Dear design office,

We fit surgical navigation into orthopaedic theatres. For one hospital group we need a cart-mounted laser capture arm, 40 a year. In their theatres a C-arm marks the planned line with two crossing laser fans. The arm brings a pin guide on to that line, upright or tilted, and holds it while the surgeon drives a 2 mm pin by hand. An assistant steps the arm from two handsets. The surgeon's hands are busy, yet every movement must need the surgeon's consent.

The upright guide must reach 1.0 m from the centre of the arm's foot, to the front and both sides, at heights of 0.9 to 1.2 m. Its lower end should stay within 2 mm of the laser line with 10 N of sideways push from a hand. The tool flange is ISO 9409-1-31.5-4-M5 and carries 3 kg. Nothing on the arm may move faster than 250 mm/s at the guide.

One person pushes the cart through our lifts: at most 900 mm long, 650 mm wide and 170 kg. It must not tip on a 10° slope, even with the arm out and loaded. At the table it must not roll or slide when someone leans on its deck with 150 N.

Supply is 220 V through an IEC C14 inlet, 1,500 W at most, and IEC 60601-1 applies. If the power fails, the arm holds its place, and staff must be able to free the patient without the computer.

The arm is draped and wiped with disinfectant, so no cable may run outside it. The guide is steam sterilised at 134 °C.

The builder is a machining and sheet-metal shop. It can't take on large injection moulds, and two fitters build one system at a time.

Regards

# The design

**Getting a guide on to a line**

A line and a place along it fix five freedoms; turning about the pin is free. Five axes would do, but then the wrist has only one way to come in, and the C-arm is often there. I take six, so the rod can swing round the line to a free side. A lifting column with a level-jointed arm carries weight well but can't tilt the guide without a full wrist anyway.

The shoulder axis stands 1,025 mm above the floor, near the middle of the height band. The links are 385 mm and 427 mm, and the guide sits 314 mm beyond the wrist centre on a Ø14 rod, which keeps the wrist away from the laser fans. With the rod level, reach at shoulder height is 385 + 427 + 314 = 1,126 mm. At 1.2 m it is √(812² − 175²) + 314 = 1,107 mm.

The guide itself is passive, because a sensor would have to survive 134 °C steam. A cross engraved on its collar catches the two fans. The assistant steps the arm until the crosses agree, at two places 300 mm apart along the line, and the controller lays the sleeve through both. The rod lifts out of its adapter for sterilising; a shoulder and a cross pin put it back in the same place.

**Torque, with every cable inside**

No cable outside means hollow joints. A motor in line with the joint would fill the bore, so J1 to J4 have hollow strain wave reducers with the motor beside them on a belt. Acetal tubes line the bores, 24 mm clear at J1 to J3 and 14.5 mm at J4. J5 has a flat reducer and a belt. J6 has a frameless motor in the wrist body.

I estimate the masses at 5.8 kg for the upper arm, 6.6 kg for the elbow, 3.5 kg for the forearm, 1.1 kg for the wrist and 1.3 kg for the tool. With 3 kg at the flange and the arm level, J2 carries 9.81 × (5.8×0.19 + 6.6×0.385 + 3.5×0.60 + 1.1×0.81 + 1.3×1.05 + 3×0.89) ≈ 105 N m. A hand's 10 N at the guide adds 11 N m. The size 25 unit is rated at 63 N m and fails here; size 32 gives 118 N m. The 400 W motor gives 1.27 × 2 × 80 = 203 N m before losses, about 130 N m after them.

J3 carries about 35 N m. Its size 25 unit is rated at 63 N m, but the 200 W motor sets the limit: 0.64 × 1.6 × 80 = 82 N m before losses, about 53 N m after them. J1 carries no weight on a level floor and takes the same unit. J4 and J5 see about 9.81 × (3×0.075 + 1.3×0.24) + 10×0.314 = 8.4 N m against 16 N m. Their 100 W motors each give 32 N m before losses. J6 resists 10 N at the sleeve's lower end, 1.1 N m, against 7 N m.

The upper arm could be a fork, but that takes a second cheek and bearing at each end. I use one blade on the near side and let the reducers' crossed rollers carry the overhang. Its heads are 55 mm thick and a 200 W servo is 97 mm long, so the J3 motor sits in the elbow. The blade is twisted: 15.5 kg from the elbow on, with the payload, hangs about 104 mm to one side, 16 N m. Zigzag ribs, 5 mm thick, stiffen it against that.

The harness runs free for about 470 mm at J1, so ±160° comes to 340° a metre. Clips at both ends keep that twist off the plugs. In the forearm the leads lie in a loose coil of two turns for J4.

**A cart that rolls, then doesn't**

The arm stands near the front, with the electrics under and behind it. The castors are 533 mm apart lengthwise and 406 mm across. The chassis is 15 mm steel plate, with 10 kg of ballast on it (405 × 210 × 15 mm).

The worst tipping case is the arm out sideways with the castors swivelled inward, 203 − 25 = 178 mm from the middle. Loaded, the system weighs about 1,500 N: 1,500 × 0.178 − 105 = 162 N m, so the centre of mass lies 108 mm inside the wheels. At an estimated height of 0.5 m that is about 12°.

Braked castors still have play in their swivels and soft tyres. Three driven feet are better, since three always touch. Standing the whole cart on them would fail: the arm shifts the centre of mass about 70 mm sideways, and the front pair stands only 72 mm to each side, narrowing to one foot behind. So the feet press with 250 N each and the wheels keep the rest. Their contacts must all close before the arm can move.

A foot switch gives the surgeon's consent. Every axis has a spring-applied brake. If the mains fails, a selector picks one brake and a key opens it from the battery, without software. An isolation transformer of 1,500 VA feeds everything.

**Shapes that suit 40 a year**

Base, shoulder, elbow housing and forearm are closed boxes with motors inside. Milled from solid they would be mostly chips, so they are sand cast in A356 round one core each, then milled at the seats. The upper arm is open and is milled from 6061 plate.

Large moulds are ruled out. The arm's covers are printed in PA12. The deck and skirt have double curves and are vacuum formed in ABS, with walls that lean so they leave the tool. The cabinet's walls are flat with round corners, so its four shells are cut from 3 mm ABS sheet and bent hot. Only the small blocks inside the shells, 640 a year, get a mould of their own, besides the key mats. Shelves, brackets and motor plates are laser-cut steel. The guide is 304 stainless, with hardened 420 bushes where the pin runs.

Motors, reducers, belts, bearings, castors, feet and the electrics, except for the circuit boards, are bought.

**Building and reaching it**

One fitter builds the cart: chassis, castors, feet, welded frame, skirt, loaded shelves, arm plate. The other builds the arm on the bench, from the base up, drawing each lead through as its joint goes on. The deck goes over the base before the shoulder. Arm and deck then come down on two dowels and are bolted from below, through the opening that the front hatch will close. Shells, tool, rear panel and hatch follow.

For service the arm stays on. One screw holds each shell, reached through the hatch or the rear window; with it out, the shell slides 9 mm off its pegs. The near side shell needs the handsets' dock off first. The battery unit comes out at the far side.

**Against the brief**

Two changes named below are not yet in the model: castors that lock from a single pedal, and whatever stiffening of joints or cart the guide turns out to need.

- Reach 1.0 m: met, 1,107 mm at the worst height.
- Tool flange: met, with four M5 threads on a 31.5 mm circle round a 20 mm recess. 2 mm pin: met, the bushes are bored 2.05 mm.
- Payload 3 kg: met on rated torque for the weight alone, with the load's centre at the flange face: J2 is tightest, at 105 of 118 N m. A hand on the guide brings it to 116 N m, so the estimated masses must be confirmed by weighing.
- Guide within 2 mm: probably missed at full reach, to be tested. The sleeve ends 108 mm below the hub's middle; at 173 mm, misreading, bend and twist would take 1.8 mm of the 2. A misreading of 0.5 mm each way at the two places gives 0.5 + 127/300 = 0.9 mm at the lower end. With 10 N there, the sleeve bends 0.1 mm, and the rod adds 0.1 mm in twist and 0.1 mm in bending. That leaves about 0.8 mm for all joints and links and for the cart on its tyres. At 1,126 mm, a turn of 0.04° in J1 alone uses it up. The short sleeve brings the rod closer to the patient, but with the forearm level its end is still 21 mm lower than the elbow's underside. Another 30 mm off would lose that and win only 0.2 mm. So the give of joints and cart has to be measured before release, and what exceeds 0.8 mm must be taken out by stiffening them.
- Speed 250 mm/s: the drive holds J2 to 12°/s, which is 1,126 × 0.209 = 236 mm/s, and limits the sleeve's ends with all axes together. To be tested.
- Size: met with the arm folded over the cart, about 820 mm long with the handle, and at most 2 × (203 + 84) = 574 mm over the castors, whichever way they turn.
- Mass 170 kg: about 150 kg by estimate, to be weighed.
- One person pushing: not shown yet. The force that starts the cart on its 100 mm wheels, and takes it over a lift's sill, has to be measured before release.
- 10° slope: about 12° by estimate, to be tested.
- 150 N on the deck: missed with the arm out if friction is low, and otherwise to be tested. With the arm over the cart the feet hold 3 × 250 × 0.3 = 225 N even at a low friction of 0.3. With the arm out to the side of the push, 150 N at 0.75 m is 112 N m, while the wheels keep only 162 − 750 × 0.178 = 28 N m. The far wheels then lift until the feet's springs ease, and the feet keep about 280 N in all, which at 0.3 holds only 84 N. Before a cart is delivered, its castors must be changed for ones whose wheels and swivels all lock from one pedal under the handle, besides the feet, so that the whole weight grips: 1,500 × 0.3 = 450 N. Pedals on the castors themselves could turn in under the chassis, out of a shoe's reach; the single pedal costs taller stems and a linkage, and room for both under the skirt, all of which has still to be worked out.
- 220 V and the C14 inlet: met. 1,500 W: the transformer is sized for it; the draw is to be measured.
- IEC 60601-1, draping, wiping and steam: to be tested.
- Power failure: brakes hold and the hand release works from the battery; to be tested on each joint.
- No cable outside the arm: met.
- Consent: met for every powered movement of the arm; the hand release works without the foot switch, and a link that it frees can sink. That part stays open: the buyer must be asked whether the key may stand in for the surgeon's foot there. Two handsets: met.
- No large moulds, two fitters: met. Whether the two can finish 40 a year depends on the hours for one system, which have still to be worked out.

One trade-off remains for service. The harness runs through the loops of the J1 to J4 belts, so changing one of those belts means drawing the harness back.

design.py (build123d, millimetres) builds the pieces and their assembly, and ends with product, the parts list, where each made piece names the folder of its shop programs. Its other words: bodies: what moves as one, the first standing still; joins: how the copies of a body hold; joints: a tree, each at 0 in the pose drawn; couples: gears, screws, belts and cables; cables: drawn only; order: each copy with the way it comes from, and how far; show: about six seconds of the product at work; yearly: how many are made in a year; spec: the ratings, loads, sizes and flows of such a product; drives: what moves each axis; tools: tool points with their payload. Part 1 of 6:

FILE: design.py
"""Cart-mounted laser capture arm: a six-axis arm that holds a pin guide, on a closed cart with two handsets."""

import functools
from bisect import bisect
from collections import defaultdict
from itertools import accumulate
from math import asin, atan2, copysign, cos, degrees, hypot, pi, radians, sin, tan
from typing import NamedTuple

from build123d import *


class Holes(NamedTuple):
    """Like holes that start on a plane and run against its normal."""

    on: Plane
    spots: list
    d: float
    depth: float
    kind: str = "drill"  # drill, ream, tap (blind) or tap through
    sink: tuple = ()  # (diameter, depth) of a counterbore; depth 0 is a countersink
    fine: float = 0  # pitch, if the thread is not coarse


class Reducer(NamedTuple):
    """Hollow strain wave unit. Its flange seats on z = 0, and the output looks up."""

    flange: float
    flange_t: float
    flange_circle: float
    screw: int
    body: float
    depth: float
    out_z: float
    out_d: float
    out_circle: float
    in_z: float
    in_d: float
    in_circle: float
    in_screw: int
    bore: float
    post_circle: float
    post_angles: tuple
    post_screw: int


class Servo(NamedTuple):
    """AC servo with brake and encoder. Its face is on z = 0, and the shaft looks up."""

    square: float
    length: float
    pilot: float
    circle: float
    screw: int
    shaft: float
    shaft_length: float
    key: float


class Belt(NamedTuple):
    """HTD belt with its driven pulley at the origin and the motor's pulley on +x."""

    pitch: int
    width: float
    teeth: int
    driven: int
    driving: int


class Clip(NamedTuple):
    """Nylon P-clip on z = 0. The cables run along y, and its screw stands on +x."""

    d: float
    width: float
    thick: float
    screw: int
    reach: float
    end: float


def ring(circle, count, start=0):
    return polar(circle, [start + 360 * k / count for k in range(count)])


def polar(circle, angles):
    return [(circle / 2 * cos(radians(a)), circle / 2 * sin(radians(a))) for a in angles]


def grid(xs, ys):
    return [(x, y) for x in xs for y in ys]


def both(*spots):
    """The spots and their mirror images across the x axis."""
    return [(x, side * y) for x, y in spots for side in (1, -1)]


def slope(angle):
    return tan(radians(angle))


def top(z):
    return Plane.XY.offset(z)


def under(z):
    """Looks down from height z; its y runs against the piece's."""
    return Plane((0, 0, z), (1, 0, 0), (0, 0, -1))


def near(y):
    """Looks toward -y; spots are (x, z)."""
    return Plane((0, y, 0), (1, 0, 0), (0, -1, 0))


def far(y):
    """Looks toward +y; spots are (x, -z)."""
    return Plane((0, y, 0), (1, 0, 0), (0, 1, 0))


def rear(x):
    """Looks toward +x; spots are (z, -y)."""
    return Plane((x, 0, 0), (0, 0, 1), (1, 0, 0))


def front(x):
    """Looks toward -x; spots are (z, y)."""
    return Plane((x, 0, 0), (0, 0, 1), (-1, 0, 0))


# ---- Standards
PITCH = {2: 0.4, 3: 0.5, 4: 0.7, 5: 0.8, 6: 1, 8: 1.25, 10: 1.5, 12: 1.75, 16: 2}
CLEAR = {2: 2.4, 3: 3.4, 4: 4.5, 5: 5.5, 6: 6.6, 8: 9, 10: 11}  # ISO 273 medium
HEAD = {2: 3.8, 3: 5.5, 4: 7, 5: 8.5, 6: 10, 8: 13, 10: 16}  # ISO 4762
HEX_KEY = {2: 1.5, 3: 2.5, 4: 3, 5: 4, 6: 5, 8: 6, 10: 8}
SUNK_HEAD = 2.24  # ISO 10642 head, in diameters
HTD = {3: (0.38, 0.8, 2, 1.25), 5: (0.57, 1.2, 3, 2.2)}  # pitch line over the tips, back, groove width, groove depth
HTD_TOOTH = {3: 2.2, 5: 3.6}  # width of a belt's tooth at its root
HTD_MOUTH = {3: (3, 0.2), 5: (9, 0.5)}  # HTD 3M and 5M pulleys: lean of a groove's flanks, radius of the teeth's tips
LEAD = 0.5  # lead-in chamfer of seats and spigots
LID_WALL, LID_FLOOR = 2, 3  # printed covers
STATIONS, BLEND, CORE_R = 22, 5, 2.5  # sections of a lofted link; fillets where two bodies of a casting meet, and inside it
SLIP, LOOSE = 0.02, 0.15  # taken off a spigot that slips into an H7 seat, and off a large one
DOWEL_SLOT = 1  # between the ends' centres of a slot that takes a dowel
NIP, FLOAT = 0.015, 0.3  # a fixed bearing's seat is N7; end play of a floating one
CLINCH = {3: (4.2, 6.3, 1.5), 4: (5.4, 7.9, 2)}  # self-clinching nuts: hole, body, height
RIVET_NUT = {4: (6, 9, 12, 4.7, 5.5)}  # hole, head, length, neck, thread
RIVET_HEAD, CLINCH_SHANK = 1, 0.9
SQUEEZE, LIP = 1.2, 0.3  # how far a face seal's lip is bent down, and the stretch of a shaft seal's lip
FACE_LIP = (3, 1.2, 0.35)  # slanted lip of a face seal: its rise, the width of its root and of its tip
SHAFT_LIP = (1.7, 2, 0.5)  # shaft seal: thickness of its rim, and the width of its slanted lip's root and tip
WASHER = {4: (4.3, 9, 0.8), 5: (5.3, 10, 1)}  # ISO 7089
CLIPS = {clip.d: clip for clip in (Clip(12, 10, 1.2, 4, 14, 19), Clip(15, 12, 1.4, 5, 15.5, 21.5), Clip(18, 12, 1.4, 5, 17, 23))}
CLIP_BEND, CLIP_GAP = 1, 0.2  # inner radius of the upper leg's bend, and the gap between the legs

# ---- Axes and pose
SHOULDER_Z, UPPER_ARM, FOREARM, FLANGE_Z, GUIDE_Z = 1025, 385, 427, 75, 314
POSE = {"J1": 10, "J2": 34.5, "J3": 91.5, "J4": 0, "J5": -36, "J6": 0}
RANGE = {"J1": (-160, 160), "J2": (-120, 120), "J3": (-120, 160), "J4": (-160, 160), "J5": (-120, 120), "J6": (-360, 360)}
TURN = Rot(0, 0, POSE["J1"])
SHOULDER = TURN * Pos(0, 0, SHOULDER_Z)
UPPER = SHOULDER * Rot(0, -POSE["J2"], 0)
ELBOW = UPPER * Pos(0, 0, UPPER_ARM) * Rot(0, 90 - POSE["J3"], 0)  # x runs back along the forearm
FORE = ELBOW * Pos(-FOREARM, 0, 0)
WRIST = FORE * Rot(0, -POSE["J5"] - 90, 0)  # z runs toward the tool

# ---- Drives
SIZE_32 = Reducer(147, 11, 132, 5, 115, 32.5, 25, 97, 72, -39.5, 54, 45, 4, 36, 80, (65, 110, 250, 295), 4)
SIZE_25 = Reducer(115, 9, 102, 4, 90, 27.5, 21, 76, 57, -33.5, 42, 35.5, 3, 29, 74, (60, 120, 240, 300), 4)
SIZE_17 = Reducer(84, 7, 74, 3, 64, 28.5, 20, 54, 40, -35.5, 32, 25.5, 3, 19, 56, (60, 120, 240, 300), 3)
SERVO_400 = Servo(60, 114, 50, 70, 4, 14, 25, 5)
SERVO_200 = Servo(60, 97, 50, 70, 4, 14, 25, 5)
SERVO_100 = Servo(40, 101, 30, 45, 3, 8, 25, 3)
SERVO_SHORT = Servo(60, 82, 50, 70, 4, 8, 18, 3)
SERVO_NAMES = {SERVO_400: "Servo 400 W", SERVO_200: "Servo 200 W", SERVO_100: "Servo 100 W", SERVO_SHORT: "Short servo"}
BELT_BASE, BELT_SHOULDER = Belt(5, 9, 58, 32, 20), Belt(5, 9, 64, 40, 20)
BELT_ROLL, BELT_WRIST = Belt(3, 6, 72, 44, 22), Belt(3, 6, 102, 22, 22)
STAGES = {"J1": (SIZE_25, BELT_BASE, SERVO_400), "J2": (SIZE_32, BELT_SHOULDER, SERVO_400), "J3": (SIZE_25, BELT_BASE, SERVO_200), "J4": (SIZE_17, BELT_ROLL, SERVO_100)}
WAVE_RATIO = {"J1": 80, "J2": 80, "J3": 80, "J4": 50, "J5": 100, "J6": 100}
BOLTS, PULLEY_BOLTS = 12, 6  # screws in each reducer's circles
POST, PLATE_T, PLATE_TRAVEL = 18, 4, 3  # standoff, motor plate, and its slots for belt tension
SERVO_FLANGE, SERVO_CAP, SERVO_PLUG, PULLEY_HUB = 7, 18, 50, 6
PULLEY_T, PULLEY_SEAT = 12, 3
LINK_SEAT, LINK_WALL = 3, 9  # recess for a reducer's output, and the wall that its screws pass
PEG, GROOVE_W, GROOVE_DEPTH, OVERRUN = (9, 14), 10, 6, 2  # hard stops, OVERRUN degrees past the range
STOP_BOLT, STOP_HALF = {"J1": 6, "J2": 6, "J3": 0}, 180 / BOLTS  # a stop block lies under this flange screw and the next
TUBE_D, TUBE_BORE, TUBE_LENGTH, TUBE_NECK, TUBE_FLANGE, TUBE_SEAT = 27, 24, 75, 28, 48, 2
ROLL_TUBE_D, ROLL_TUBE_BORE, ROLL_TUBE_LENGTH, ROLL_TUBE_FLANGE = 17.5, 14.5, 68, 33
TIGHT = 0.08  # ribs of a plug in its hole, and a liner's neck in its link
CLOCK_ANGLE, CLOCK_PINS = 180 / BOLTS, {3: 10, 4: 12}  # a dowel between two screws of each reducer's output; lengths by diameter
ZERO_PIN, ZERO_DEPTH = 3, 5  # J1 to J3 are zeroed against their stops, J4 to J6 by gauge pins in reamed holes
PLATE_CLIPS = {"J2": (CLIPS[18], (40, 31), 25, 90), "J3": (CLIPS[12], (-21.5, 14), 12, -90)}  # on the motor plates: clip, its screw, the sleeve under it, and its turn

# ---- Base and turntable
PLATE_Z, BASE_TOP, BASE_SEAT, BASE_CEILING = 700, 851, 816, 800
COLUMN_R, BASE_WALL, BASE_DRAFT = 81, 7, 1.5
FOOT, FOOT_T, FOOT_R = (-100, 135, 100), 16, 16
BAY_END, BAY_HALF, BAY_TOP = 122, 50, 807  # bulge round the J1 motor
BASE_BORE, SEAL_BORE, SEAL_W = 148, 154, 5
TABLE_D, TABLE_SPIGOT, TABLE_POCKET, TABLE_CIRCLE = 146, 112, 70, 129
TABLE_Z, TABLE_T, TABLE_SPIGOT_H = BASE_SEAT + SIZE_25.out_z - LINK_SEAT, 18, 4
FOOT_BOLTS = Holes(top(PLATE_Z + FOOT_T), both((-82, 82), (112, 82)), 10, FOOT_T, "tap through")
FOOT_DOWELS = FOOT_BOLTS._replace(spots=[(-52, -88), (80, 88)], d=8, kind="ream")
FOOT_PIVOT = FOOT_DOWELS._replace(spots=FOOT_DOWELS.spots[:1])  # the other dowel stands in a slot
BASE_THREADS = Holes(top(BASE_SEAT), ring(SIZE_25.flange_circle, BOLTS), 4, 9, "tap")
BASE_ACCESS = Holes(top(BASE_SEAT), ring(TABLE_CIRCLE, 4, 45), 15, BASE_SEAT - BASE_CEILING)
TABLE_OUTPUT = Holes(top(LINK_SEAT + LINK_WALL), ring(SIZE_25.out_circle, BOLTS), CLEAR[4], LINK_WALL)
TABLE_CLOCK = TABLE_OUTPUT._replace(spots=polar(SIZE_25.out_circle, [CLOCK_ANGLE]), d=4, kind="ream")
TABLE_BOLTS = Holes(top(TABLE_T), ring(TABLE_CIRCLE, 4, 45 - POSE["J1"]), CLEAR[8], TABLE_T)
TABLE_DOWEL = Holes(top(TABLE_T), [(TABLE_CIRCLE / 2, 0)], 6, 8, "ream")

# ---- Shoulder: origin on J2
COLUMN_FOOT, COLUMN_FLANGE, CAST_WALL = TABLE_Z + TABLE_T - SHOULDER_Z, 18, 6
BARREL_R, BARREL_END, BLADE_Y = 80, -87, -88
J2_SEAT, J2_WALL, J2_MOUTH = -66, 16, 151
PAD_Y, PAD_R, PAD_DROP, PAD_LID = 84, 52, 82, 24  # far boss and its motor cover
PAD_WINDOW = [(44, 22), (30, 34), (-30, 34), (-44, 22), (-44, -28), (-32, -62), (-32, -116), (32, -116), (32, -62), (44, -28)]
COLUMN_THREADS = Holes(under(COLUMN_FOOT), [(x, -y) for x, y in TABLE_BOLTS.spots], 8, COLUMN_FLANGE, "tap through")
COLUMN_DOWEL = TABLE_DOWEL._replace(on=under(COLUMN_FOOT), depth=10)
J2_THREADS = Holes(near(J2_SEAT), ring(SIZE_32.flange_circle, BOLTS), 5, 10, "tap")
PAD_THREADS = Holes(far(PAD_Y), [(0, -43), (42, 78), (-42, 78), (0, 125)], 3, 7, "tap")

# ---- Upper arm: origin on J2 at the inner face, x toward the elbow, z outward
HEAD_R, HEAD_H, HEAD_POCKET, HEAD_EDGE = (78, 63), 55, (56, 42), 3  # at the shoulder, at the elbow
SHANK_HALF, SHANK_H, SHANK_WALL, SHANK_FLOOR = (76, 53), 32, 7, 4
RIB, RIB_NODES, POCKET_R = 5, (84, 144, 204, 264, 316), 7  # zigzag ribs
GATE_W = 44  # cable way into each head
COVER_ENDS, COVER_H, COVER_BEVEL, COVER_WALL = (40, 342), 22, 14, 2.5
COVER_SCREWS, COVER_SCREW_Z, COVER_TAB = {1: (130, 270), -1: (96, 296)}, 25, (14, 7, 12)
FLANK_PLUGS, FLANK_PLUG_Z, FLANK_LIFT = (12, 329), 10, 2  # threads for drape clips in the front flank, shut by set screws
CAP_R, CAP_RIM, CAP_DOME, CAP_WALL, CAP_SPIGOT = (72, 59), (9, 13), (8, 6), 4, 3
CAP_CROWN, CAP_FLAT = 6, 12.5  # inside
CAP_CIRCLE, CAP_START, CAP_NOTCH, CAP_SEAT = (126, 98), (60, 0), (18, 15), (5, 8)
HEAD_AT = (0, UPPER_ARM)
BLADE_CLIP, CLIP_AT = CLIPS[15], (68, UPPER_ARM - 54)  # P-clips on the harness
CLIP_THREADS = Holes(top(SHANK_H), grid(CLIP_AT, [BLADE_CLIP.reach]), 5, 11, "tap")
BLADE_EARTH = Holes(top(SHANK_H), [(63, -16.5)], 4, 10, "tap")
BLADE_OUTPUT = [Holes(top(LINK_SEAT + LINK_WALL).shift_origin((x, 0, LINK_SEAT + LINK_WALL)), ring(u.out_circle, BOLTS), CLEAR[u.screw], LINK_WALL) for x, u in zip(HEAD_AT, (SIZE_32, SIZE_25))]
CAP_HOLES = [Holes(top(z), ring(circle, 3, start), CLEAR[4], z + CAP_SPIGOT) for z, circle, start in zip(CAP_SEAT, CAP_CIRCLE, CAP_START)]
CAP_THREADS = [Holes(top(HEAD_H).shift_origin((x, 0, HEAD_H)), h.spots, 4, 10, "tap") for x, h in zip(HEAD_AT, CAP_HOLES)]

# ---- Elbow: origin on J3. Rows are x, half width, bottom, top, fullness
ELBOW_ROWS = [(-90, 49, -49, 49, 2), (-76, 49.5, -50, 49.5, 2.05), (-45, 52, -54, 52, 2.8), (-10, 54, -62, 56, 3.6), (60, 54, -71, 59, 4), (122, 53, -75, 60, 4)]
J4_SEAT, ELBOW_END, ELBOW_WALL, ELBOW_ROOM = ELBOW_ROWS[0][0], ELBOW_ROWS[-1][0], 5, (-78, 113)
KNUCKLE_R, KNUCKLE_BLEND = 64, (-58, 48, -24)  # barrel; its blend starts at y, and ends at radius and y
J3_SEAT, J3_MOUTH, J3_DEEP = -70, 119, -38
CHIN, CHIN_HALF, CHIN_Z, CHIN_R, CHIN_DRAFT = (-81, 78), 35, (-87, -25), 12, 3
CHIN_PANEL, CHIN_PANEL_Y = ((-56, -68), 10, 6.5), -31  # sunk panel in its near flank: middle, half side, corner
ELBOW_PAD, ELBOW_PAD_Y, ELBOW_LID = (-37, 121, 48, 26), 56, 25  # far pad: ends, half height, corner
ELBOW_WINDOW = both((-27, 38), (22, 39.5), (112, 33))
REAR_WINDOW, REAR_LID = (-62, 46, 33), 11
J3_THREADS = Holes(near(J3_SEAT), ring(SIZE_25.flange_circle, BOLTS), 4, 9, "tap")
J4_THREADS = Holes(front(J4_SEAT), ring(SIZE_17.flange_circle, BOLTS), 3, 6, "tap")
ELBOW_PAD_THREADS = Holes(far(ELBOW_PAD_Y), both((38, 43), (100, 40.5)) + [(-32, 0)], 3, 6, "tap")
REAR_THREADS = Holes(rear(ELBOW_END), both((28, 41), (-42, 41)), 3, 6, "tap")
BREATHER_Z, BREATHER_PAD = -71.5, 9
BREATHER_SEAT = Holes(under(BREATHER_Z), [(109, 20)], 12, BREATHER_PAD, "tap through", (21, 0.01), 1.5)
ELBOW_ZERO = Holes(far(ELBOW_ROWS[0][1]), [(J4_SEAT + 6, 0)], ZERO_PIN, ZERO_DEPTH, "ream")

# ---- Forearm: origin at the wrist centre, x toward the elbow
FORE_ROWS = [(0, 44, -39, 41, 3.4), (55, 44, -39, 46, 3.4), (100, 45, -42, 45, 3.2), (150, 46, -47, 46, 2.9), (190, 48, -50, 48, 2.15), (250, 49.5, -50, 49, 2), (FOREARM + J4_SEAT - 1, 49, -49, 49, 2)]
FORE_END, FORE_WALL, FORE_ROOM, ROOT_WALL = FORE_ROWS[-1][0], 4.5, 86, 8
ROOT_FACE, ROOT_SEAT, ROOT_BORE, ROOT_HOLE, ROLL_SEAL = FOREARM + J4_SEAT - SIZE_17.out_z, 2, 87, 30, (92, 4)
FORK_HALF, FORK_END, FLAT_END, FLAT_WALL, NOSE_HOLE = 27.5, 54, 178, 7, 48
NOSE_SEAT = 8  # length of the nose hole that is bored for its plug
CHEEK_R, CHEEK_Y, CHEEK_CUP, CHEEK_HOLE, CHEEK_LID = 39, 54, 64, 27, 14  # far cheek and belt cover
CHEEK_END, CHEEK_CORNER = 180, 24
WRIST_PLATE, WRIST_PLATE_Y, WRIST_BELT_Y, SIDE_WINDOW = (84, 62), 46, 60, (90, 164, 29)
NEAR_T, NEAR_R, NEAR_END, NEAR_HALF = 8, 35.5, 88, 28  # near cheek plate
NEAR_GROOVE, NEAR_GROOVE_W = [(18, -7), (40, -11), (92, -11)], 9  # cable groove
HOOK_X, HOOK_Y, HOOK_HALF, HOOK_T = (160, 175, 216), -10.5, 16, 2  # hook round the side window's edge: web, ends of foot and leg
HOOK_CLIP, HOOK_CLIP_AT = CLIPS[12], (208, 6)  # on its leg, at x and z: takes the three leads that come through J4
COUPLERS, COUPLER_T, COUPLER_L = {"Coupler": 12, "Signal coupler": 12, "User coupler": 10}, 5, 20  # widths; each passes the J4 tube beside the other leads
COUPLER_X, TIE = 174, (2.5, 1, 4.5)  # they are stacked at the leg's upper edge, under a cable tie: its width, thickness and head
SLACK_R, SLACK_TURNS, SLACK_START = 35, 2, 10  # loose coil of the leads between the J4 tube and the clip
SEAM_X, SEAM_LEAN, SEAM_GAP, SKIN_WALL, SIDE_GRIP = 64, 23, 0.8, 2, 7.5
LAND_AT, LAND_HALF, LAND_FALL, LAND_RISE = (-44.2, 3), 22, 8, 4  # raised flat of the side cover: y and z at the seam, half width, and its angles toward the elbow
LAND_BEVELS = (45, 75, 55)  # above, below and behind
BOSS_R, BOSS_Y, RAMP = 39.5, -40, (40, 58)
WRIST_CAP_R, WRIST_CAP_H, WRIST_CAP_HOLLOW = 37, 5, (26, 2.5)
FLAT_D, FLAT_BODY, FLAT_LENGTH, FLAT_OUT, FLAT_PILOT, FLAT_SEAT = 62, 20, 22, 46, 30, 1  # flat strain wave 17
DRUM_R, DRUM_HALF, DRUM_FACES = 39, 26.5, (-24, 26)
FLAT_FACE = DRUM_HALF + FLAT_LENGTH
J5_MOTOR_X = (BELT_WRIST.teeth - BELT_WRIST.driven) * BELT_WRIST.pitch / 2
ROOT_HOLES = Holes(rear(ROOT_FACE), ring(SIZE_17.out_circle, BOLTS), CLEAR[3], ROOT_WALL)
ROOT_CLOCK = ROOT_HOLES._replace(spots=polar(SIZE_17.out_circle, [-CLOCK_ANGLE]), d=3, kind="ream")
CHEEK_HOLES = Holes(far(CHEEK_Y), ring(38, 8, 22.5), CLEAR[3], CHEEK_Y - FLAT_FACE, sink=(3 * SUNK_HEAD, 0))
CHEEK_CLOCK = CHEEK_HOLES._replace(spots=[(19, 0)], d=3, kind="ream", sink=())
ROOT_ZERO = ELBOW_ZERO._replace(spots=[(ROOT_FACE - ROOT_WALL / 2, 0)])  # a gauge with two pins bridges it and the elbow's hole
CHEEK_ZERO = Holes(far(CHEEK_Y), [(0, (CHEEK_CUP / 2 + CHEEK_R) / 2)], ZERO_PIN, CHEEK_Y - FORK_HALF, "ream")  # the pin goes on into the wrist body
HOOK_THREADS = Holes(near(-FORK_HALF), both((170.5, 11.5)), 3, FLAT_WALL, "tap through")
WRIST_PLATE_THREADS = Holes(far(WRIST_PLATE_Y), grid((J5_MOTOR_X - 37, J5_MOTOR_X + 37), (-20, 20)), 3, 6, "tap")
BELT_LID_THREADS = Holes(far(CHEEK_Y), both((46, 29), (171, 14)), 3, 7, "tap")
NEAR_THREADS = Holes(near(-FORK_HALF), grid((63, 81), (-21, 21)), 4, 10, "tap")
NEAR_DOWELS = NEAR_THREADS._replace(spots=both((72, 22)), depth=7, kind="ream")
SIDE_THREADS = Holes(near(-FORK_HALF), both((170.5, 22)), 3, FLAT_WALL, "tap through")
WRIST_CAP_THREADS = Holes(near(-FORK_HALF - NEAR_T), [(-31, 0), (31, 0)], 3, NEAR_T, "tap through")
RAMP_THREAD = WRIST_CAP_THREADS._replace(spots=[(50, 6)], d=4)
PORT_PAD = 36  # inside, under the two ports
SOCKET_SEAT = Holes(top(45), [(158, 0)], 12, 45 - PORT_PAD, "tap through", (17, 0.01), 1.5)
SPARE_SEAT = Holes(top(43), [(112, 0)], 12, 43 - PORT_PAD, "tap through", (21, 0.01), 1.5)

# ---- Wrist body and J6: z toward the tool
TRUNNION_D, TRUNNION_BORE, BEARING_6805, BEARING_686 = 25, 17, (25, 28.8, 37, 7), (6, 8.2, 13, 5)
STATOR_D, STATOR_Z, STATOR_STACK, WINDING, ROTOR_D, ROTOR_BORE = 40, 2, 8, 3.6, 24.7, 17
WEB, BRAKE_ROOM, BRAKE_D, BRAKE_H = (-9, -3), 44, 32, 14
MINI_FLANGE, MINI_FLANGE_T, MINI_PILOT, MINI_NECK, MINI_OUT, MINI_FACE = 52, 6, 16, 40, 34, 60.5
ROTOR_END, ENCODER_Z, ENCODER_BOARD, BOARD_T = -26, -32.6, (30, 45), 1.6
MINI_THREADS = Holes(top(DRUM_FACES[1]), ring(46, 4, 45), 3, 7, "tap")
FLAT_THREADS = Holes(far(DRUM_HALF), polar(54, (0, 38, 142, 180, 218, 322)), 3, 6, "tap")
NOSE_WALL = 4  # under the spot face of the nose ring's set screw
NOSE_SET = Holes(front(-MINI_NECK / 2 - NOSE_WALL), [(12.5, 0)], 3, NOSE_WALL + 1, "tap through", (4.5, 0.01))
BRAKE_THREADS = Holes(under(WEB[0]), ring(27, 3), 2, WEB[1] - WEB[0], "tap through")
LEAD_SLOT, LEAD_WAY, GROMMET = (4, -18.5, 7), (-4.5, 7.4), (27, 5)  # slot in the web: half length, y, width; the grommet's hole: z, bore; its place and length
TAIL_THREADS = Holes(under(DRUM_FACES[0]), [(-26, 0), (26, 0)], 3, 5.5, "tap")
ENCODER_HOLES, ENCODER_PLUG, ENCODER_PLUG_H = [(0, -10), (0, 19)], (-7.5, -15.5), 4.3  # mouth of the plug, which lies flat; its lead leaves along +x
DRUM_ZERO = Holes(far(DRUM_HALF), [(-CHEEK_ZERO.spots[0][1], 0)], ZERO_PIN, ZERO_DEPTH, "ream")
NOSE_ZERO = Holes(front(-DRUM_R), [(6, 0)], ZERO_PIN, ZERO_DEPTH + 1, "ream")  # a gauge on the flange's dowel is pinned here

# ---- Tool: on the wrist's z
FLANGE_D, FLANGE_RECESS, FLANGE_BACK = 40, (20, 6), 59  # ISO 9409-1-31.5-4-M5
FLANGE_THREADS = Holes(top(FLANGE_Z), ring(31.5, 4, 45), 5, 8, "tap")
FLANGE_DOWEL = Holes(top(FLANGE_Z), [(15.75, 0)], 5, 7, "ream")
FLANGE_BOLTS = Holes(top(FLANGE_Z), polar(28, (70, 110, 160, 200, 250, 290)), CLEAR[3], FLANGE_Z - MINI_FACE, sink=(6, 7.5))
FLANGE_CLOCK = Holes(under(MINI_FACE), [(14, 0)], 3, 6, "ream")
ADAPTER_END, SCALLOP, VENT_D, VENT_ANGLE = 106, (10, 8), 3, -22.5  # the rod's socket is vented between a screw and the dowel
ADAPTER_SLOT = 6  # depth of the slot for the flange's dowel
ADAPTER_BOLTS = Holes(top(ADAPTER_END - SCALLOP[1]), FLANGE_THREADS.spots, CLEAR[5], ADAPTER_END - SCALLOP[1] - FLANGE_Z)
ROD_D, ROD_PIN, ROD_PIN_L, ROD_NECK, ROD_STUB = 14, 12, 24, (10, 8), (8, 4)  # spigot in the adapter with its groove, and the stub that centres the hub for welding
ROD_KEY, KEY_SLOT, THUMB = (4, 24), (26, 6.5), (24, 5, 16)  # cross pin that clocks the guide, its slot in the adapter, and the thumb screw
HUB_D, HUB_H, HUB_BULGE, HUB_BORE, HUB_FLAT = 58, 22, 3, 16, 27
COLLAR_D, COLLAR_H, NUT_H, NUT_NOSE, NUT_BEVEL = 42, 8, 10, (14, 10, 19), 4
SLEEVE_D, SLEEVE_BORE, SLEEVE_ENDS, BUSH_H, BUSH_SHANK, PIN_BORE = 8, 5, (-100, 118), 8, 11, 2.05  # for a 2 mm guide pin
FUNNELS = (3.8, 3.4)  # 60 degree cones that catch the pin's point at a bush's inner and outer end
BUSH_THREAD, BUSH_PITCH, BUSH_RELIEF, BUSH_FLATS = 6, 0.75, (4.8, 1.5), 7
BUSH_PILOT, BUSH_PILOT_L = 6.2, 4  # ground; centres the bush in the sleeve's H7 seat, so that its thread only draws it home
SLEEVE_SEATS = [Holes(on, [(0, 0)], BUSH_THREAD, BUSH_SHANK + 2, "tap", (BUSH_PILOT, BUSH_PILOT_L + 1), BUSH_PITCH) for on in (under(SLEEVE_ENDS[0]), top(SLEEVE_ENDS[1]))]
TARGET, TARGET_W, TARGET_DEPTH = (6, 18), 1, 0.3  # cross on the collar, on which the laser's two fans are caught
ROD_SCREW_Z = 93

# ---- Cabinet: origin on the floor under J1
BODY_Z, BODY_FRONT, BODY_REAR, BODY_HALF = 726, -192, 546, 219  # outline at that height
LEAN_FRONT, LEAN_REAR, LEAN_SIDE, FRONT_R, REAR_R = 6.5, 4.7, 3.5, 70, 45
SHELL_T, GAP = 3, 1.5
SHELL_SLIDE = 9  # a shell slides this far off its pegs, away from the side seam, and then comes out sideways between deck and skirt
SIDE_SEAM_X, SIDE_SEAM_LEAN = 57, 5
HATCH_HALF, HATCH_SPAN, HATCH_R = 105, (-318, -4), 24  # along the front face, from BODY_Z
HATCH_Z = 590  # height at which a hand passes the hatch
MAGNETS, MAGNET_H, MAGNET_SEAT = both((-290, 92), (-50, 92)), 6, 2
SERVICE, PANEL_LAP, PANEL_T = (-470, -40, 112), 24, 1.5  # rear window, through which the rear shelves slide out
PANEL_SCREWS = grid((-450, -255, -60), (-125, 125))
FANS, FAN, FAN_T, FAN_PITCH = both((-200, 46)), 80, 25, 71.5
STOP_AT, START_AT, RELEASE_AT, LINK_AT, INLET_AT, EARTH_AT = (-85, 55), (-85, -5), (-85, -55), (-130, -55), (-420, -45), (-420, 40)
CHOICE_AT, STAND_AT, PEDAL_CORD_AT = (-130, -5), (-130, 55), (-325, 40)  # choice of the brake to free, key of the floor feet, foot switch's gland
POWER_AT = (-392, 75)  # on and off, beside the inlet and far from the other knobs
HOLSTER_AT, HOLSTER, HOLSTER_BOLTS, PEDAL = (-372, -40), (46, 62, 36), both((22, 40)), (33, 114, 65)  # depth, half width, height; the foot switch stands in it
PEDAL_AT, COIL_AT, COIL = (7, -10), (24, -36), (15, 4.2, 24)  # in the holster: the foot switch, and its lead with radius, pitch and turns
INLET_CUT, INLET_PITCH, CORD_AT = (48, 28), 40, [(-325, 70), (-355, 70)]
LOCK_WASHER, LUG_T, LUG_L = (4.1, 7.6, 0.9), 0.75, 11  # at the earth points
BLOCK, BLOCK_WALL, BLOCK_SCREW, BLOCK_DRAFT = (30, 26, 24), 3, 15, 1.5  # bonded blocks of the shells
NOTCH_DRAFT = 3  # the mould's halves shut on each other along a block's notches

# ---- Deck: origin on J1 at the lower edge, which rises toward the rear
DECK_EDGE, DECK_SLOPE, DECK_T = 733, 2.2, 3.5
DECK = Pos(0, 0, DECK_EDGE) * Rot(0, -DECK_SLOPE, 0)
DECK_FRONT, DECK_HALF, DECK_REAR, DECK_R, DECK_RIM, DECK_DRAFT, DECK_ROUND = -199, 227, 557, 76, 19, 4, 7
COLLAR_Z, COLLAR_R, COLLAR_FLARE, COLLAR_DRAFT, ARM_HOLE = 850, 104, 52, 5, 169
DECK_SEAL, DECK_STOP_AT = (176, 1, 4.5), (50, 185)  # head, its height and the stem of the ring round the column; stop button behind the collar
CONSOLE_FRONT, CONSOLE_HALF, CONSOLE_LEANS, CONSOLE_R = 85, 228.5, (23, 10, 3), (80, 16)  # front, side, rear
TRAY_SLOPE, TRAY_T, TRAY_RIM, TRAY_DISH = 10, 16, 26, 6
TRAY = Pos(123, 0, 873) * Rot(0, TRAY_SLOPE, 0)
TRAY_LENGTH, TRAY_HALF, TRAY_NOTCH = 416, (203, 221), (45, 67)  # half the notch's width at its floor and at the rim
TRAY_PILOTS = Holes(under(0), both((110, 192), (370, 202)), 2.7, 11)
DECK_POSTS, DECK_POST_D = both((-112, 150)), 22
FILLER_FROM, FILLER_T = (510, 182), 5  # under the console's rear corners
HANDLE_Z, HANDLE_REACH, HANDLE_HALF, HANDLE_BAR, HANDLE_H, HANDLE_R, HANDLE_ROUND = 17, 62, 211, 26, 36, 44, 6
HANDLE_GAP, SPIGOT_D, SPIGOT_L, SPIGOT_GROOVE, SPIGOT_FLATS = 0.5, 14, 26, (11, 7.5, 14), (12, 9)  # posts in the handle's ends
SPIGOT_PLAY, SOCKET_SLOT, HANDLE_SLEEVE = 0.3, 3, 24  # the far socket is a slot, and soft sleeves line the deck's holes
DOCK = Pos(335, 0, 717) * Rot(0, TRAY_SLOPE, 0) * Rot(90, 0, 0)  # y up, z out from the cart's middle
DOCK_BACK, DOCK_FRONT, DOCK_TOP, DOCK_FLOOR = (228, 86, 46), (250, 64, 30), 133, 235  # z, half width, corner
DOCK_BAR, HANDSET_X, DOCK_RIM, DOCK_RECESS = (50, 75, 91, 5), 30, 6, 3
DOCK_WALL, DOCK_RIM_LEAN = 2.5, 25  # least wall behind the handsets, and the lean of the rim's inner side
DOCK_SCREWS, DOCK_GRIP = grid((-HANDSET_X, HANDSET_X), [105]), 4

# ---- Handset: origin at the tip
HANDSET_L, HANDSET_W, HANDSET_T, HANDSET_WAIST, HANDSET_TIP, HANDSET_CORNER, HANDSET_ROUND = 150, 50, 24, 88, 8, 12, 6
HANDSET_WALL, CORD_D = 2, 5
PAD_AT, PAD_D, KEY_D, KEYS, ARROWS = (0, 130), 28, 8, [(-12, 106), (12, 106)], 19
KEY_L, KEY_W = 10, 5.5  # the two small keys are oblong
HANDSET_SCREWS, KEY_BOARD_Z = [(-17, 141), (17, 141), (-14, 92), (14, 92)], 1
KEY_BOARD = [(-21, 142), (-18, 145.5), (18, 145.5), (21, 142), (21, 84), (17, 56), (-17, 56), (-21, 84)]
MAT_WEB, MAT_FEET, SWITCH_H, KEY_PLAY = 0.6, [(0, 104), (-16, 116), (16, 116), (-16, 133), (16, 133)], 2.5, 0.4
SWITCHES = [PAD_AT, *KEYS, *((PAD_AT[0] + x, PAD_AT[1] + y) for x, y in ring(ARROWS, 4))]

# ---- Skirt and castors. Rows are the top edge's x, y and the foot's x, y
SKIRT_ROWS = [(-131, 0, -150, 0), (-131, 58, -152, 66), (-131, 110, -160, 136), (-124, 146, -171, 200), (-108, 169, -153, 252), (-86, 183, -100, 272), (-56, 189, -44, 253), (-16, 189, -2, 222),
              (44, 189, 48, 208), (120, 190, 120, 206), (200, 190, 200, 207), (280, 191, 280, 210), (345, 191, 345, 220), (398, 192, 393, 247), (444, 192, 437, 271), (476, 189, 487, 269),
              (497, 176, 527, 236), (507, 154, 538, 186), (508, 116, 533, 124), (508, 58, 529, 60), (508, 0, 529, 0)]
SKIRT_FOOT, SKIRT_T, SKIRT_SLOPE, SKIRT_LEDGE = 101, 3.9, 4.6, 4.5
SKIRT_TOP = Plane((0, 0, 165), (cos(radians(SKIRT_SLOPE)), 0, sin(radians(SKIRT_SLOPE))), (-sin(radians(SKIRT_SLOPE)), 0, cos(radians(SKIRT_SLOPE))))
ARCH = [(-10, 101), (290, 126), (345, 121), (392, 101)]  # lower edge between the legs
FRONT_ARCH = (175, 90, 122)  # between the front legs: half its width at the foot and at the crown, and the crown's height
TAB_HALF, TAB_T, TAB_SCREWS = 60, 8, (both((-106, 40)), both((484, 40)))
WHEEL_D, TYRE, WHEEL_SPAN, TRAIL = 100, 10, (14, 37), 25
CASTORS = grid((-103, 430), (-203, 203))
JACKS, JACK_D, JACK_H, JACK_FLANGE, JACK_PITCH = [*both((-45, 72)), (440, 0)], 48, 158, (64, 5), 50  # three driven feet hold the cart while it works
JACK_PAD, JACK_ROD, JACK_LIFT = (44, 10), (25, 176), 98  # drawn in, the pad is JACK_LIFT above the floor
JACK_FORCE, JACK_SPEED = 250, 25  # N, at which a foot stops, and mm a second
JACK_STROKE = 112  # 14 past the floor: 5 press the pad's spring to JACK_FORCE, 1 follows the tyres as they unload, and 8 are left for a dip

# ---- Frame and electrics
CHASSIS_Z, CHASSIS_T, CHASSIS, CHASSIS_R, EAR_R = 112, 15, (-120, 497, 178), 40, 18
FLOOR_Z, JACK_HOLE = CHASSIS_Z + CHASSIS_T, JACK_PAD[0] + 2
BALLAST, BALLAST_BOLTS = (0, 405, 105), both((16, 88), (385, 88))
FRAME_EARTH = Holes(top(FLOOR_Z), [(478, -90)], 4, 9, "tap")
TUBE, TUBE_WALL, TUBE_R, RAIL_Y, POST_X, RAIL_BOLTS = 40, 3, 5, 130, (-64, 188, 440), (-20, 110, 300, 385)
ARM_PLATE, ARM_PLATE_T = (-135, 208, 208, 50), 20
FRAME_TOP = PLATE_Z - ARM_PLATE_T
SHELF_Z, SHELF_T, SHELF_LIP, SHELF_PLAY, SHELF_HOLE = (290, 400, 485), 2, 14, 2, 7
LEDGE, LEDGE_SCREWS, DRIVER_HOLE = (25, 6), (-95, 75), 10  # flat bar under each edge of a shelf
HANGER, HANGER_T, HANGER_CLIP, HANGER_CLIP_Z, HANGER_SCREWS = (44, 9, 105, 512), 4, CLIPS[18], 525, grid([32], (80, 98))  # holds the harness under J1: end, both sides, foot
HANGER_TAPER = (30, 650)  # its leg narrows to this y at the foot, from this height
PEG_PIN, PEG_H, PEG_X, PEG_PLAY = (5, 16), 6, 10.5, 0.5  # pegs of the shells: one stands PEG_X from a block's middle, in a notch
PEG_Z, PEG_POST, PEG_SHANK, PRESS = 205, 10, (8, 12), 0.04  # the lower ones are posts in the chassis, on which the blocks pass over the skirt
SHELF_X = ((POST_X[1] + POST_X[2]) / 2, (POST_X[0] + POST_X[1]) / 2, (POST_X[1] + POST_X[2]) / 2)
BRACKET, BRACKET_T, BRACKET_H = (280, 508, 208), 5, 108
FRONT_PLATE_T, FRONT_PLATE_HALF, FRONT_PLATE_SCREWS, FRONT_WINDOW = 1.5, (108, 138), both((-122, 80)), (-295, -65, 78)
GUARD_FOOT, GUARD_HALF, GUARD_HEAD, GUARD_SCREWS = -311, 84, -42, both((-303, 50), (-57, 50))
BRACKET_TOP = FRAME_TOP + BRACKET_T
BLOCK_SEATS = {"front": [(-35, PEG_Z), (70, PEG_Z), (15, PLATE_Z)], "side": [(150, PEG_Z), (400, PEG_Z), (130, PLATE_Z)]}  # x, z of the blocks on pegs
LOCK_SEATS, LOCK_HOLE = {"front": (-95, PLATE_Z), "side": (468, BRACKET_TOP)}, 5.5  # the screwed block, next to the hatch or the rear window, and the wide hole for its M4 screw
SHELL_HOME = {"front": 1, "side": -1}  # the way along x in which a shell slides on to its pegs
TRANSFORMER_X, TRANSFORMER, TRANSFORMER_SINK = 310, (200, 90), 24
FOOT_SHEET, SOCKET_H, PANEL_D, PANEL_DEEP, INLET_DEEP = 2, 6, 22, 47, 36
DRIVE, DRIVE_FEET = (240, 180, 150), grid((-130, 130), (-70, 70))
DRIVE_MOTORS, DRIVE_MAINS = [(80, y) for y in range(-72, 73, 24)], (22, -54)  # sockets, in front and behind
DRIVE_PORTS = {"network": (22, -54), "brakes": (22, -22), "safety": (22, 22), "J6 supply": (22, 54)}
COMPUTER_PORTS = [(x, 30) for x in range(-27, 46, 18)]
COMPUTER, COMPUTER_X, COMPUTER_FEET = (130, 172, 60), -62, grid((-135, 11), (-50, 50))
SUPPLY, SUPPLY_X, SUPPLY_FEET = (86, 160, 43), 82, grid((31, 133), (-50, 50))
UPS, UPS_X, UPS_FEET, UPS_PORTS = (130, 170, 88), 105, grid((32, 178), (-60, 60)), [(-25, 60), (25, 20), (25, -20), (-25, -60)]  # ports: in, out, power switch, computer
RELAY, RELAY_X, RELAY_FEET = (67.5, 100, 112), 70, both((70, 58))
INTERFACE, INTERFACE_X, INTERFACE_POST = (130, 96), -50, 10
INTERFACE_HOLES = grid((-60, 60), (-43, 43))
PLUGS = {"supply": (-42, 40), "feet": (-22, 40), "far fan": (5, 40), "relay": (35, 40), "release": (58, 20), "handset 1": (58, -4), "handset 2": (58, -24),
         "near fan": (42, -40), "drive": (8, -39), "computer": (-24, -40), "computer supply": (-42, -40)}  # on the interface board


# ---- Features, each of which works on the part being built

ADD, CUT, KEEP = Mode.ADD, Mode.SUBTRACT, Mode.INTERSECT


def outline(points, corner=0):
    """A face through (x, y) points; (x, y, r) is reached by an arc, clockwise if r is positive."""
    with BuildSketch() as sketch:
        with BuildLine():
            for a, b in zip(points, [*points[1:], points[0]]):
                RadiusArc(a[:2], b[:2], b[2]) if len(b) > 2 else Line(a[:2], b[:2])
        make_face()
        for point, radius in zip(points, corner if isinstance(corner, (list, tuple)) else [corner] * len(points)):
            if radius:
                fillet(sketch.vertices().sort_by_distance((*point[:2], 0))[0], radius)
    return sketch.sketch


def plate(x0, x1, half, corner=0):
    return outline([(x0, -half), (x1, -half), (x1, half), (x0, half)], corner)


def prism(sketch, z0, z1, on=Plane.XY, mode=ADD):
    extrude(on.offset(z0) * sketch, z1 - z0, on.z_dir, mode=mode)


def disc(d, z0, z1, spots=((0, 0),), on=Plane.XY, mode=ADD):
    low, high = sorted((z0, z1))
    add([Solid.make_cylinder(d / 2, high - low, Plane(on.from_local_coords((x, y, low)), on.x_dir, on.z_dir)) for x, y in spots], mode=mode)


def block(x0, x1, y0, y1, z0, z1, mode=ADD):
    add(Solid.make_box(x1 - x0, y1 - y0, z1 - z0, Plane((x0, y0, z0))), mode=mode)


def turned(profile, spots=((0, 0),), on=Plane.XY, mode=ADD):
    """Revolves (radius, z) points about the plane's normal."""
    body = Solid.revolve((Plane.XZ * outline(profile)).face(), 360, Axis.Z)
    add([on * Pos(x, y) * body for x, y in spots], mode=mode)


def seat(d, depth, on, at=(0, 0), lead=LEAD):
    """A bore from the plane, with its lead-in."""
    turned([(0, 0), (d / 2 + lead, 0), (d / 2, -lead), (d / 2, -depth), (0, -depth)], [at], on, CUT)


def necked(d, z0, z1):
    """Turns a groove down to the diameter d."""
    turned([(d / 2, z0), (2 * d, z0), (2 * d, z1), (d / 2, z1)], mode=CUT)


def core_hole(holes):
    """Diameter and depth of the drill under a thread."""
    pitch = holes.fine or PITCH[holes.d]
    return round((holes.d - pitch) * 10 + 0.01) / 10, holes.depth + 2 * pitch * (holes.kind == "tap")


def drill(*sets):
    for h in sets:
        r, lift = h.d / 2, 0.01
        profile = [(0, lift), (r, lift)]
        if h.sink and h.sink[1] == 0:
            profile = [(0, 0), (h.sink[0] / 2, 0), (r, r - h.sink[0] / 2)]
        elif h.sink:
            profile = [(0, 4), (h.sink[0] / 2, 4), (h.sink[0] / 2, -h.sink[1]), (r, -h.sink[1])]
        profile.append((r, -h.depth))
        if h.kind == "tap":
            d, depth = core_hole(h)
            profile += [(d / 2, -h.depth), (d / 2, -depth)]
        turned([*profile, (0, profile[-1][1])], h.spots, h.on, CUT)


def slot(a, b, width):
    with BuildSketch() as sketch:
        with Locations(((a[0] + b[0]) / 2, (a[1] + b[1]) / 2)):
            SlotCenterToCenter(hypot(b[0] - a[0], b[1] - a[1]), width, rotation=degrees(atan2(b[1] - a[1], b[0] - a[0])))
    return sketch.sketch


def dowel_slot(d, spot, fixed=(0, 0)):
    """Clocks a piece on a dowel, and is long toward the pilot or dowel that fixes it, so that an error in their distance does not bind."""
    half = (Vector(spot) - Vector(fixed)).normalized() * DOWEL_SLOT / 2
    return slot(tuple(Vector(spot) - half), tuple(Vector(spot) + half), d + SLIP)


def arc_slot(circle, start, end, width):
    with BuildSketch() as sketch:
        SlotArc(Edge.make_circle(circle / 2, start_angle=start, end_angle=end), width)
    return sketch.sketch


def leaning(origin, normal, lean):
    """A wall that looks along the level direction `normal` and tips its face up by `lean`."""
    out, up = Vector(normal), Vector(0, 0, 1)
    return Plane(origin, up * cos(radians(lean)) - out * sin(radians(lean)), out * cos(radians(lean)) + up * sin(radians(lean)))


def walled(walls, floor, roof, radii, inset=0, edge=0):
    """The solid behind front, rear and side walls and under a roof, with round corners (front, rear) and a round upper edge."""
    with BuildPart() as part:
        block(-700, 1000, -600, 600, floor, floor + 900)
        for wall in (*walls, roof):
            split(bisect_by=wall.offset(-inset), keep=Keep.BOTTOM)
        for wall, radius in zip(walls, radii):
            face = min(part.faces(), key=lambda f: (f.normal_at() - wall.z_dir).length)
            fillet(sorted(face.edges(), key=lambda e: -abs(e.tangent_at().Z))[:2], radius - inset)
        if edge:
            fillet(min(part.faces(), key=lambda f: (f.normal_at() - roof.z_dir).length).edges(), edge - inset)
    return part.part


def section(x, half, z0, z1, n, draft=1.5):
    """A link's outline across x. n: 2 is an ellipse, 4 nearly square. Both halves lean in from z = 0 by the draft."""
    edges = []
    for high in (z1, z0):
        lean, turns = slope(draft) * abs(high), [k * pi / 400 for k in range(401)]
        rise = [abs(sin(t)) ** (2 / n) if 0 < k < 400 else 0 for k, t in enumerate(turns)]
        fine = [Vector(x, (half - lean * r) * copysign(abs(cos(t)) ** (2 / n), cos(t)), high * r) for t, r in zip(turns, rise)]
        run = [0, *accumulate((b - a).length for a, b in zip(fine, fine[1:]))]
        spots = [(bisect(run, s := run[-1] * k / 12) - 1, s) for k in range(1, 12)]
        points = [fine[0], *(fine[i] + (fine[i + 1] - fine[i]) * ((s - run[i]) / (run[i + 1] - run[i])) for i, s in spots), fine[-1]]
        ways = [Vector(0, -lean, way * high).normalized() * (run[-1] / 12) for way in (1, -1)]
        edges.append(Edge.make_spline(points, ways, parameters=list(range(13)), scale=False))
    return Wire(edges)


def row_at(rows, x):
    """The row at x, on curves through the given ones that never overshoot them."""
    steps = [b[0] - a[0] for a, b in zip(rows, rows[1:])]
    rates = [[(v - u) / h for u, v in zip(a, b)] for a, b, h in zip(rows, rows[1:], steps)]
    slopes = [rates[0], *([2 * p * q / (p + q) if p * q > 0 else 0 for p, q in zip(a, b)] for a, b in zip(rates, rates[1:])), rates[-1]]
    k = min(max(bisect([r[0] for r in rows], x) - 1, 0), len(steps) - 1)
    h, t = steps[k], min(max((x - rows[k][0]) / steps[k], 0), 1)
    return x, *[(1 + 2 * t) * (1 - t) ** 2 * a + t * (1 - t) ** 2 * h * p + t * t * (3 - 2 * t) * b + t * t * (t - 1) * h * q for a, b, p, q in zip(rows[k], rows[k + 1], slopes[k], slopes[k + 1])][1:]

def lofted(rows, x0, x1, wall=0):
    """A link's smooth body from x0 to x1, or the room inside its wall."""
    even = [row_at(rows, x0 + (x1 - x0) * k / STATIONS) for k in range(STATIONS + 1)]
    return Solid.make_loft([section(x, half - wall, z0 + wall, z1 - wall, n) for x, half, z0, z1, n in even])


def lid(shape, height, on, screws, notches=()):
    """A domed cover. shape(rise, inset) is its outline, rise running from 0 at the rim to 1 at the crown. notches: lines along which counterbores open through the flank."""
    def dome(inset):
        steps = [(0, 0), (0.4, 0.12), (0.75, 0.42), (0.94, 0.75), (1, 1)]
        return Solid.make_loft([(on.offset(up * (height - inset)) * shape(rise, inset)).face().outer_wire() for up, rise in steps])
    outer = dome(0)
    with BuildPart() as room:
        add(dome(LID_WALL))
        disc(HEAD[screws.d] + 4.5, -1, height, screws.spots, on, CUT)
        for line in notches:
            prism(slot(*line, HEAD[screws.d] + 4.5), -1, height, on, CUT)
    with BuildPart() as part:
        add(outer)
        add(room.part, mode=CUT)
        drill(Holes(on.offset(height), screws.spots, CLEAR[screws.d], height, sink=(HEAD[screws.d] + 1, height - LID_FLOOR)))
        for line in notches:
            prism(slot(*line, HEAD[screws.d] + 1), LID_FLOOR, height, on, CUT)
    return part.part


def bent(path, thickness, radius, half):
    """Sheet that follows an (x, z) path, lies to its left, and is `half` wide to each side."""
    points = [Vector(*p) for p in path]
    ways = [(b - a).normalized() for a, b in zip(points, points[1:])]
    lefts = [Vector(-w.Y, w.X) for w in ways]
    mitres = [lefts[0], *((a + b) / (1 + a.dot(b)) for a, b in zip(lefts, lefts[1:])), lefts[-1]]
    turns = [0, *(copysign(1, a.cross(b).Z) for a, b in zip(ways, ways[1:])), 0]
    other = [p + m * thickness for p, m in zip(points, mitres)]
    corners = [t and radius + thickness * (t > 0) for t in turns] + [t and radius + thickness * (t < 0) for t in turns[::-1]]
    prism(outline([(p.X, p.Y) for p in points + other[::-1]], corners), -half, half, Plane.XZ)


# ---- Cabinet

FRONT_WALL = leaning((BODY_FRONT, 0, BODY_Z), (-1, 0, 0), -LEAN_FRONT)  # on these walls x runs up
REAR_WALL = leaning((BODY_REAR, 0, BODY_Z), (1, 0, 0), -LEAN_REAR)
SIDE_WALLS = [leaning((0, side * BODY_HALF, BODY_Z), (0, side, 0), -LEAN_SIDE) for side in (-1, 1)]
SIDE_SEAM = leaning((SIDE_SEAM_X, 0, BODY_Z), (1, 0, 0), SIDE_SEAM_LEAN)
CONSOLE_WALLS = [leaning((CONSOLE_FRONT, 0, 0), (-1, 0, 0), CONSOLE_LEANS[0]), leaning((DECK_REAR, 0, 0), (1, 0, 0), CONSOLE_LEANS[2]),
                 *(leaning((0, side * CONSOLE_HALF, 0), (0, side, 0), CONSOLE_LEANS[1]) for side in (-1, 1))]
HANDLE = DECK * CONSOLE_WALLS[1].location * Pos(HANDLE_Z, 0, HANDLE_GAP) * Rot(0, -90, 0) * Rot(180, 0, 0)  # x out of the console's rear wall, z up
HANDLE_SOCKETS = Holes(front(0), both((0, HANDLE_HALF - HANDLE_BAR / 2)), SPIGOT_D, SPIGOT_L + 1)
HANDLE_SET = Holes(under(-HANDLE_H / 2), [(sum(SPIGOT_GROOVE[1:]) / 2, y) for _, y in HANDLE_SOCKETS.spots], 6, (HANDLE_H - SPIGOT_D) / 2 + 1, "tap through")
COLLAR_AT = DECK.inverse() * Pos(0, 0, COLLAR_Z)


def inner_half(z):
    """Half the width inside the shells."""
    return BODY_HALF - (BODY_Z - z) * slope(LEAN_SIDE) - SHELL_T / cos(radians(LEAN_SIDE))


@functools.cache
def cabinet(inset):
    return walled([FRONT_WALL, REAR_WALL, *SIDE_WALLS], SKIRT_FOOT, Plane(DECK).offset(inset - GAP), (FRONT_R, REAR_R), inset)


def shell(end, side, inset=0):
    """A quarter of the cabinet, "front" or "side", on the near (-1) or far (1) side."""
    with BuildPart() as part:
        add(cabinet(inset))
        add(cabinet(SHELL_T), mode=CUT)
        split(bisect_by=Plane((0, side * GAP / 2, 0), z_dir=(0, side, 0)))
        split(bisect_by=SKIRT_TOP.offset(GAP))
        if end == "front":
            split(bisect_by=SIDE_SEAM.offset(-GAP / 2), keep=Keep.BOTTOM)
            prism(plate(HATCH_SPAN[0] - GAP, 60, HATCH_HALF + GAP, HATCH_R + GAP), -10, 10, FRONT_WALL, CUT)
        else:
            split(bisect_by=SIDE_SEAM.offset(GAP / 2))
            prism(plate(*SERVICE, 12), -10, 10, REAR_WALL, CUT)
            drill(Holes(REAR_WALL, PANEL_SCREWS, RIVET_NUT[4][0], SHELL_T + 1))
    return part.part


def make_near_front_shell():
    return shell("front", -1)


def make_far_front_shell():
    return shell("front", 1)


def make_near_side_shell():
    return shell("side", -1)


def make_far_side_shell():
    return shell("side", 1)


HATCH_POCKETS = Holes(under(0), MAGNETS, 10.1, MAGNET_SEAT)


def make_hatch():
    """Has no grip: it is drawn off its magnets with a suction cup."""
    with BuildPart() as part:
        prism(plate(*HATCH_SPAN, HATCH_HALF, [HATCH_R, 2, 2, HATCH_R]), 0, SHELL_T)
        drill(HATCH_POCKETS)
    return part.part


def block_body(inset, high=BLOCK[2]):
    width, depth, _ = BLOCK
    def level(z):
        lean = z * slope(BLOCK_DRAFT) - inset
        return top(z) * Pos(0, (z * slope(LEAN_SIDE) - inset - depth - lean) / 2) * plate(-width / 2 - lean, width / 2 + lean, (z * slope(LEAN_SIDE) - inset + depth + lean) / 2, 4.5 - inset)
    return Solid.make_loft([level(z).face().outer_wire() for z in (inset, high)], ruled=True)


def block_notches():
    """Room for a peg in each end of a block's foot; it has its play at the top of the floor."""
    width = PEG_PIN[0] + PEG_PLAY + 2 * BLOCK_WALL * slope(NOTCH_DRAFT)
    with BuildPart() as part:
        for way in (-1, 1):
            extrude(slot((way * PEG_X, -BLOCK_SCREW), (way * BLOCK[0], -BLOCK_SCREW), width), PEG_H + 1, taper=NOTCH_DRAFT)
    return part.part


def make_shell_block():
    """An open box that is bonded inside a shell, whose wall meets its foot on the x axis. It slides on to a peg, or holds a rivet nut."""
    with BuildPart() as part:
        add(block_body(0))
        add(block_body(BLOCK_WALL), mode=CUT)
        add(block_notches(), mode=CUT)
        disc(RIVET_NUT[4][0], 0, BLOCK_WALL, [(0, -BLOCK_SCREW)], mode=CUT)
    return part.part


def panel_outline():
    low, high, half = SERVICE
    return plate(low - 10, high + 10, half + PANEL_LAP, 10)


def air_slots():
    """Over the fans, and the outlet; too narrow for a finger."""
    lines = [(x + step, y, (35**2 - step**2) ** 0.5 - 3) for x, y in FANS for step in range(-28, 29, 8)] + [(x, 0, 80) for x in range(-300, -259, 10)]
    return [slot((x, y - reach), (x, y + reach), 4.5) for x, y, reach in lines]


def make_rear_panel():
    with BuildPart() as part:
        prism(panel_outline(), 0, PANEL_T)
        for air in air_slots():
            prism(air, 0, PANEL_T, mode=CUT)
        prism(Pos(0, INLET_AT[1]) * plate(INLET_AT[0] - INLET_CUT[0] / 2, INLET_AT[0] + INLET_CUT[0] / 2, INLET_CUT[1] / 2, 1), 0, PANEL_T, mode=CUT)
        for d, spots in ((CLEAR[4], [*PANEL_SCREWS, *FAN_HOLES, *HOLSTER_HOLES, EARTH_AT]), (CLEAR[3], INLET_HOLES), (PANEL_D + 0.3, PANEL_DEVICES), (12.3, GLANDS)):
            disc(d, 0, PANEL_T, spots, mode=CUT)
    return part.part


FAN_HOLES = [(x + u, y + v) for x, y in FANS for u, v in grid(*[(-FAN_PITCH / 2, FAN_PITCH / 2)] * 2)]
INLET_HOLES = [(INLET_AT[0], INLET_AT[1] + side * INLET_PITCH / 2) for side in (-1, 1)]
HOLSTER_HOLES = [(HOLSTER_AT[0] + z, HOLSTER_AT[1] + y) for z, y in HOLSTER_BOLTS]
PANEL_DEVICES, GLANDS = [STOP_AT, START_AT, RELEASE_AT, LINK_AT, CHOICE_AT, STAND_AT, POWER_AT], [*CORD_AT, PEDAL_CORD_AT]


def make_holster():
    """Open tray on the rear panel for the foot switch and its lead; x runs out from the panel."""
    (depth, half, high), relief = HOLSTER, 2 * PANEL_T + 1
    with BuildPart() as ends:
        bent([(-half, high), (-half, 0), (half, 0), (half, high)], PANEL_T, PANEL_T, depth / 2 - relief)
    with BuildPart() as part:
        bent([(0, high), (0, 0), (depth, 0), (depth, high)], PANEL_T, PANEL_T, half - relief)
        add(Pos(depth / 2, 0) * Rot(0, 0, 90) * ends.part)
        disc(CLEAR[4], 0, PANEL_T, HOLSTER_BOLTS, rear(0), CUT)
    return part.part


@functools.cache
def console(inset, floor=-20):
    return walled(CONSOLE_WALLS, floor, Plane(DECK.inverse() * TRAY), CONSOLE_R, inset, DECK_ROUND)


def collar(inset):
    """The raised collar round the column: a hollow flare in front that runs straight back into the console."""
    x, high = COLLAR_AT.position.X, COLLAR_AT.position.Z
    reach, foot, run_out = COLLAR_FLARE + inset, DECK_RIM - 2, 12
    centre_z = foot + COLLAR_FLARE * cos(radians(run_out))
    centre_r = COLLAR_R + (high - centre_z) * slope(COLLAR_DRAFT) + COLLAR_FLARE / cos(radians(COLLAR_DRAFT))
    neck = (centre_r - reach * cos(radians(COLLAR_DRAFT)), centre_z - reach * sin(radians(COLLAR_DRAFT)))
    toe = (centre_r - reach * sin(radians(run_out)), centre_z - reach * cos(radians(run_out)))
    lip = (neck[0] - (high + 15 - neck[1]) * slope(COLLAR_DRAFT), high + 15)
    half = outline([(0, 0), (0, lip[1]), lip, neck, (*toe, -reach), (toe[0], 0)])
    roof = Plane(COLLAR_AT).offset(-inset)
    with BuildPart() as part:
        add(Solid.revolve((Plane.YZ.offset(x) * half).face(), 180, Axis((x, 0, 0), (0, 0, 1))))
        prism(half + half.mirror(Plane.YZ), x, 2.5 * CONSOLE_FRONT, Plane.YZ)
        split(bisect_by=roof, keep=Keep.BOTTOM)
        crown = part.faces().sort_by(Axis.Z)[-1]
        fillet(crown.edges().sort_by(Axis.X)[:-1], DECK_ROUND - inset)
    return part.part


@functools.cache
def deck_body(inset, floor=-20):
    walls = [leaning((DECK_FRONT, 0, 0), (-1, 0, 0), DECK_DRAFT), leaning((DECK_REAR / 2, 0, 0), (1, 0, 0), DECK_DRAFT),
             *(leaning((0, side * DECK_HALF, 0), (0, side, 0), CONSOLE_LEANS[1]) for side in (-1, 1))]
    with BuildPart() as part:
        add(walled(walls, floor, top(DECK_RIM), (DECK_R, DECK_R), inset, DECK_ROUND))
        add(console(inset, floor))
        add(collar(inset))
    return part.part


def dock_holes():
    """Where the dock's rivet nuts sit in the console's near wall, in the deck's coordinates."""
    wall, place = CONSOLE_WALLS[2], DECK.inverse() * DOCK
    points = [wall.intersect(Axis((place * Pos(x, y)).position, (0, 1, 0))) for x, y in DOCK_SCREWS]
    return Holes(wall, [tuple(wall.to_local_coords(p))[:2] for p in points], RIVET_NUT[4][0], DECK_T + 1)
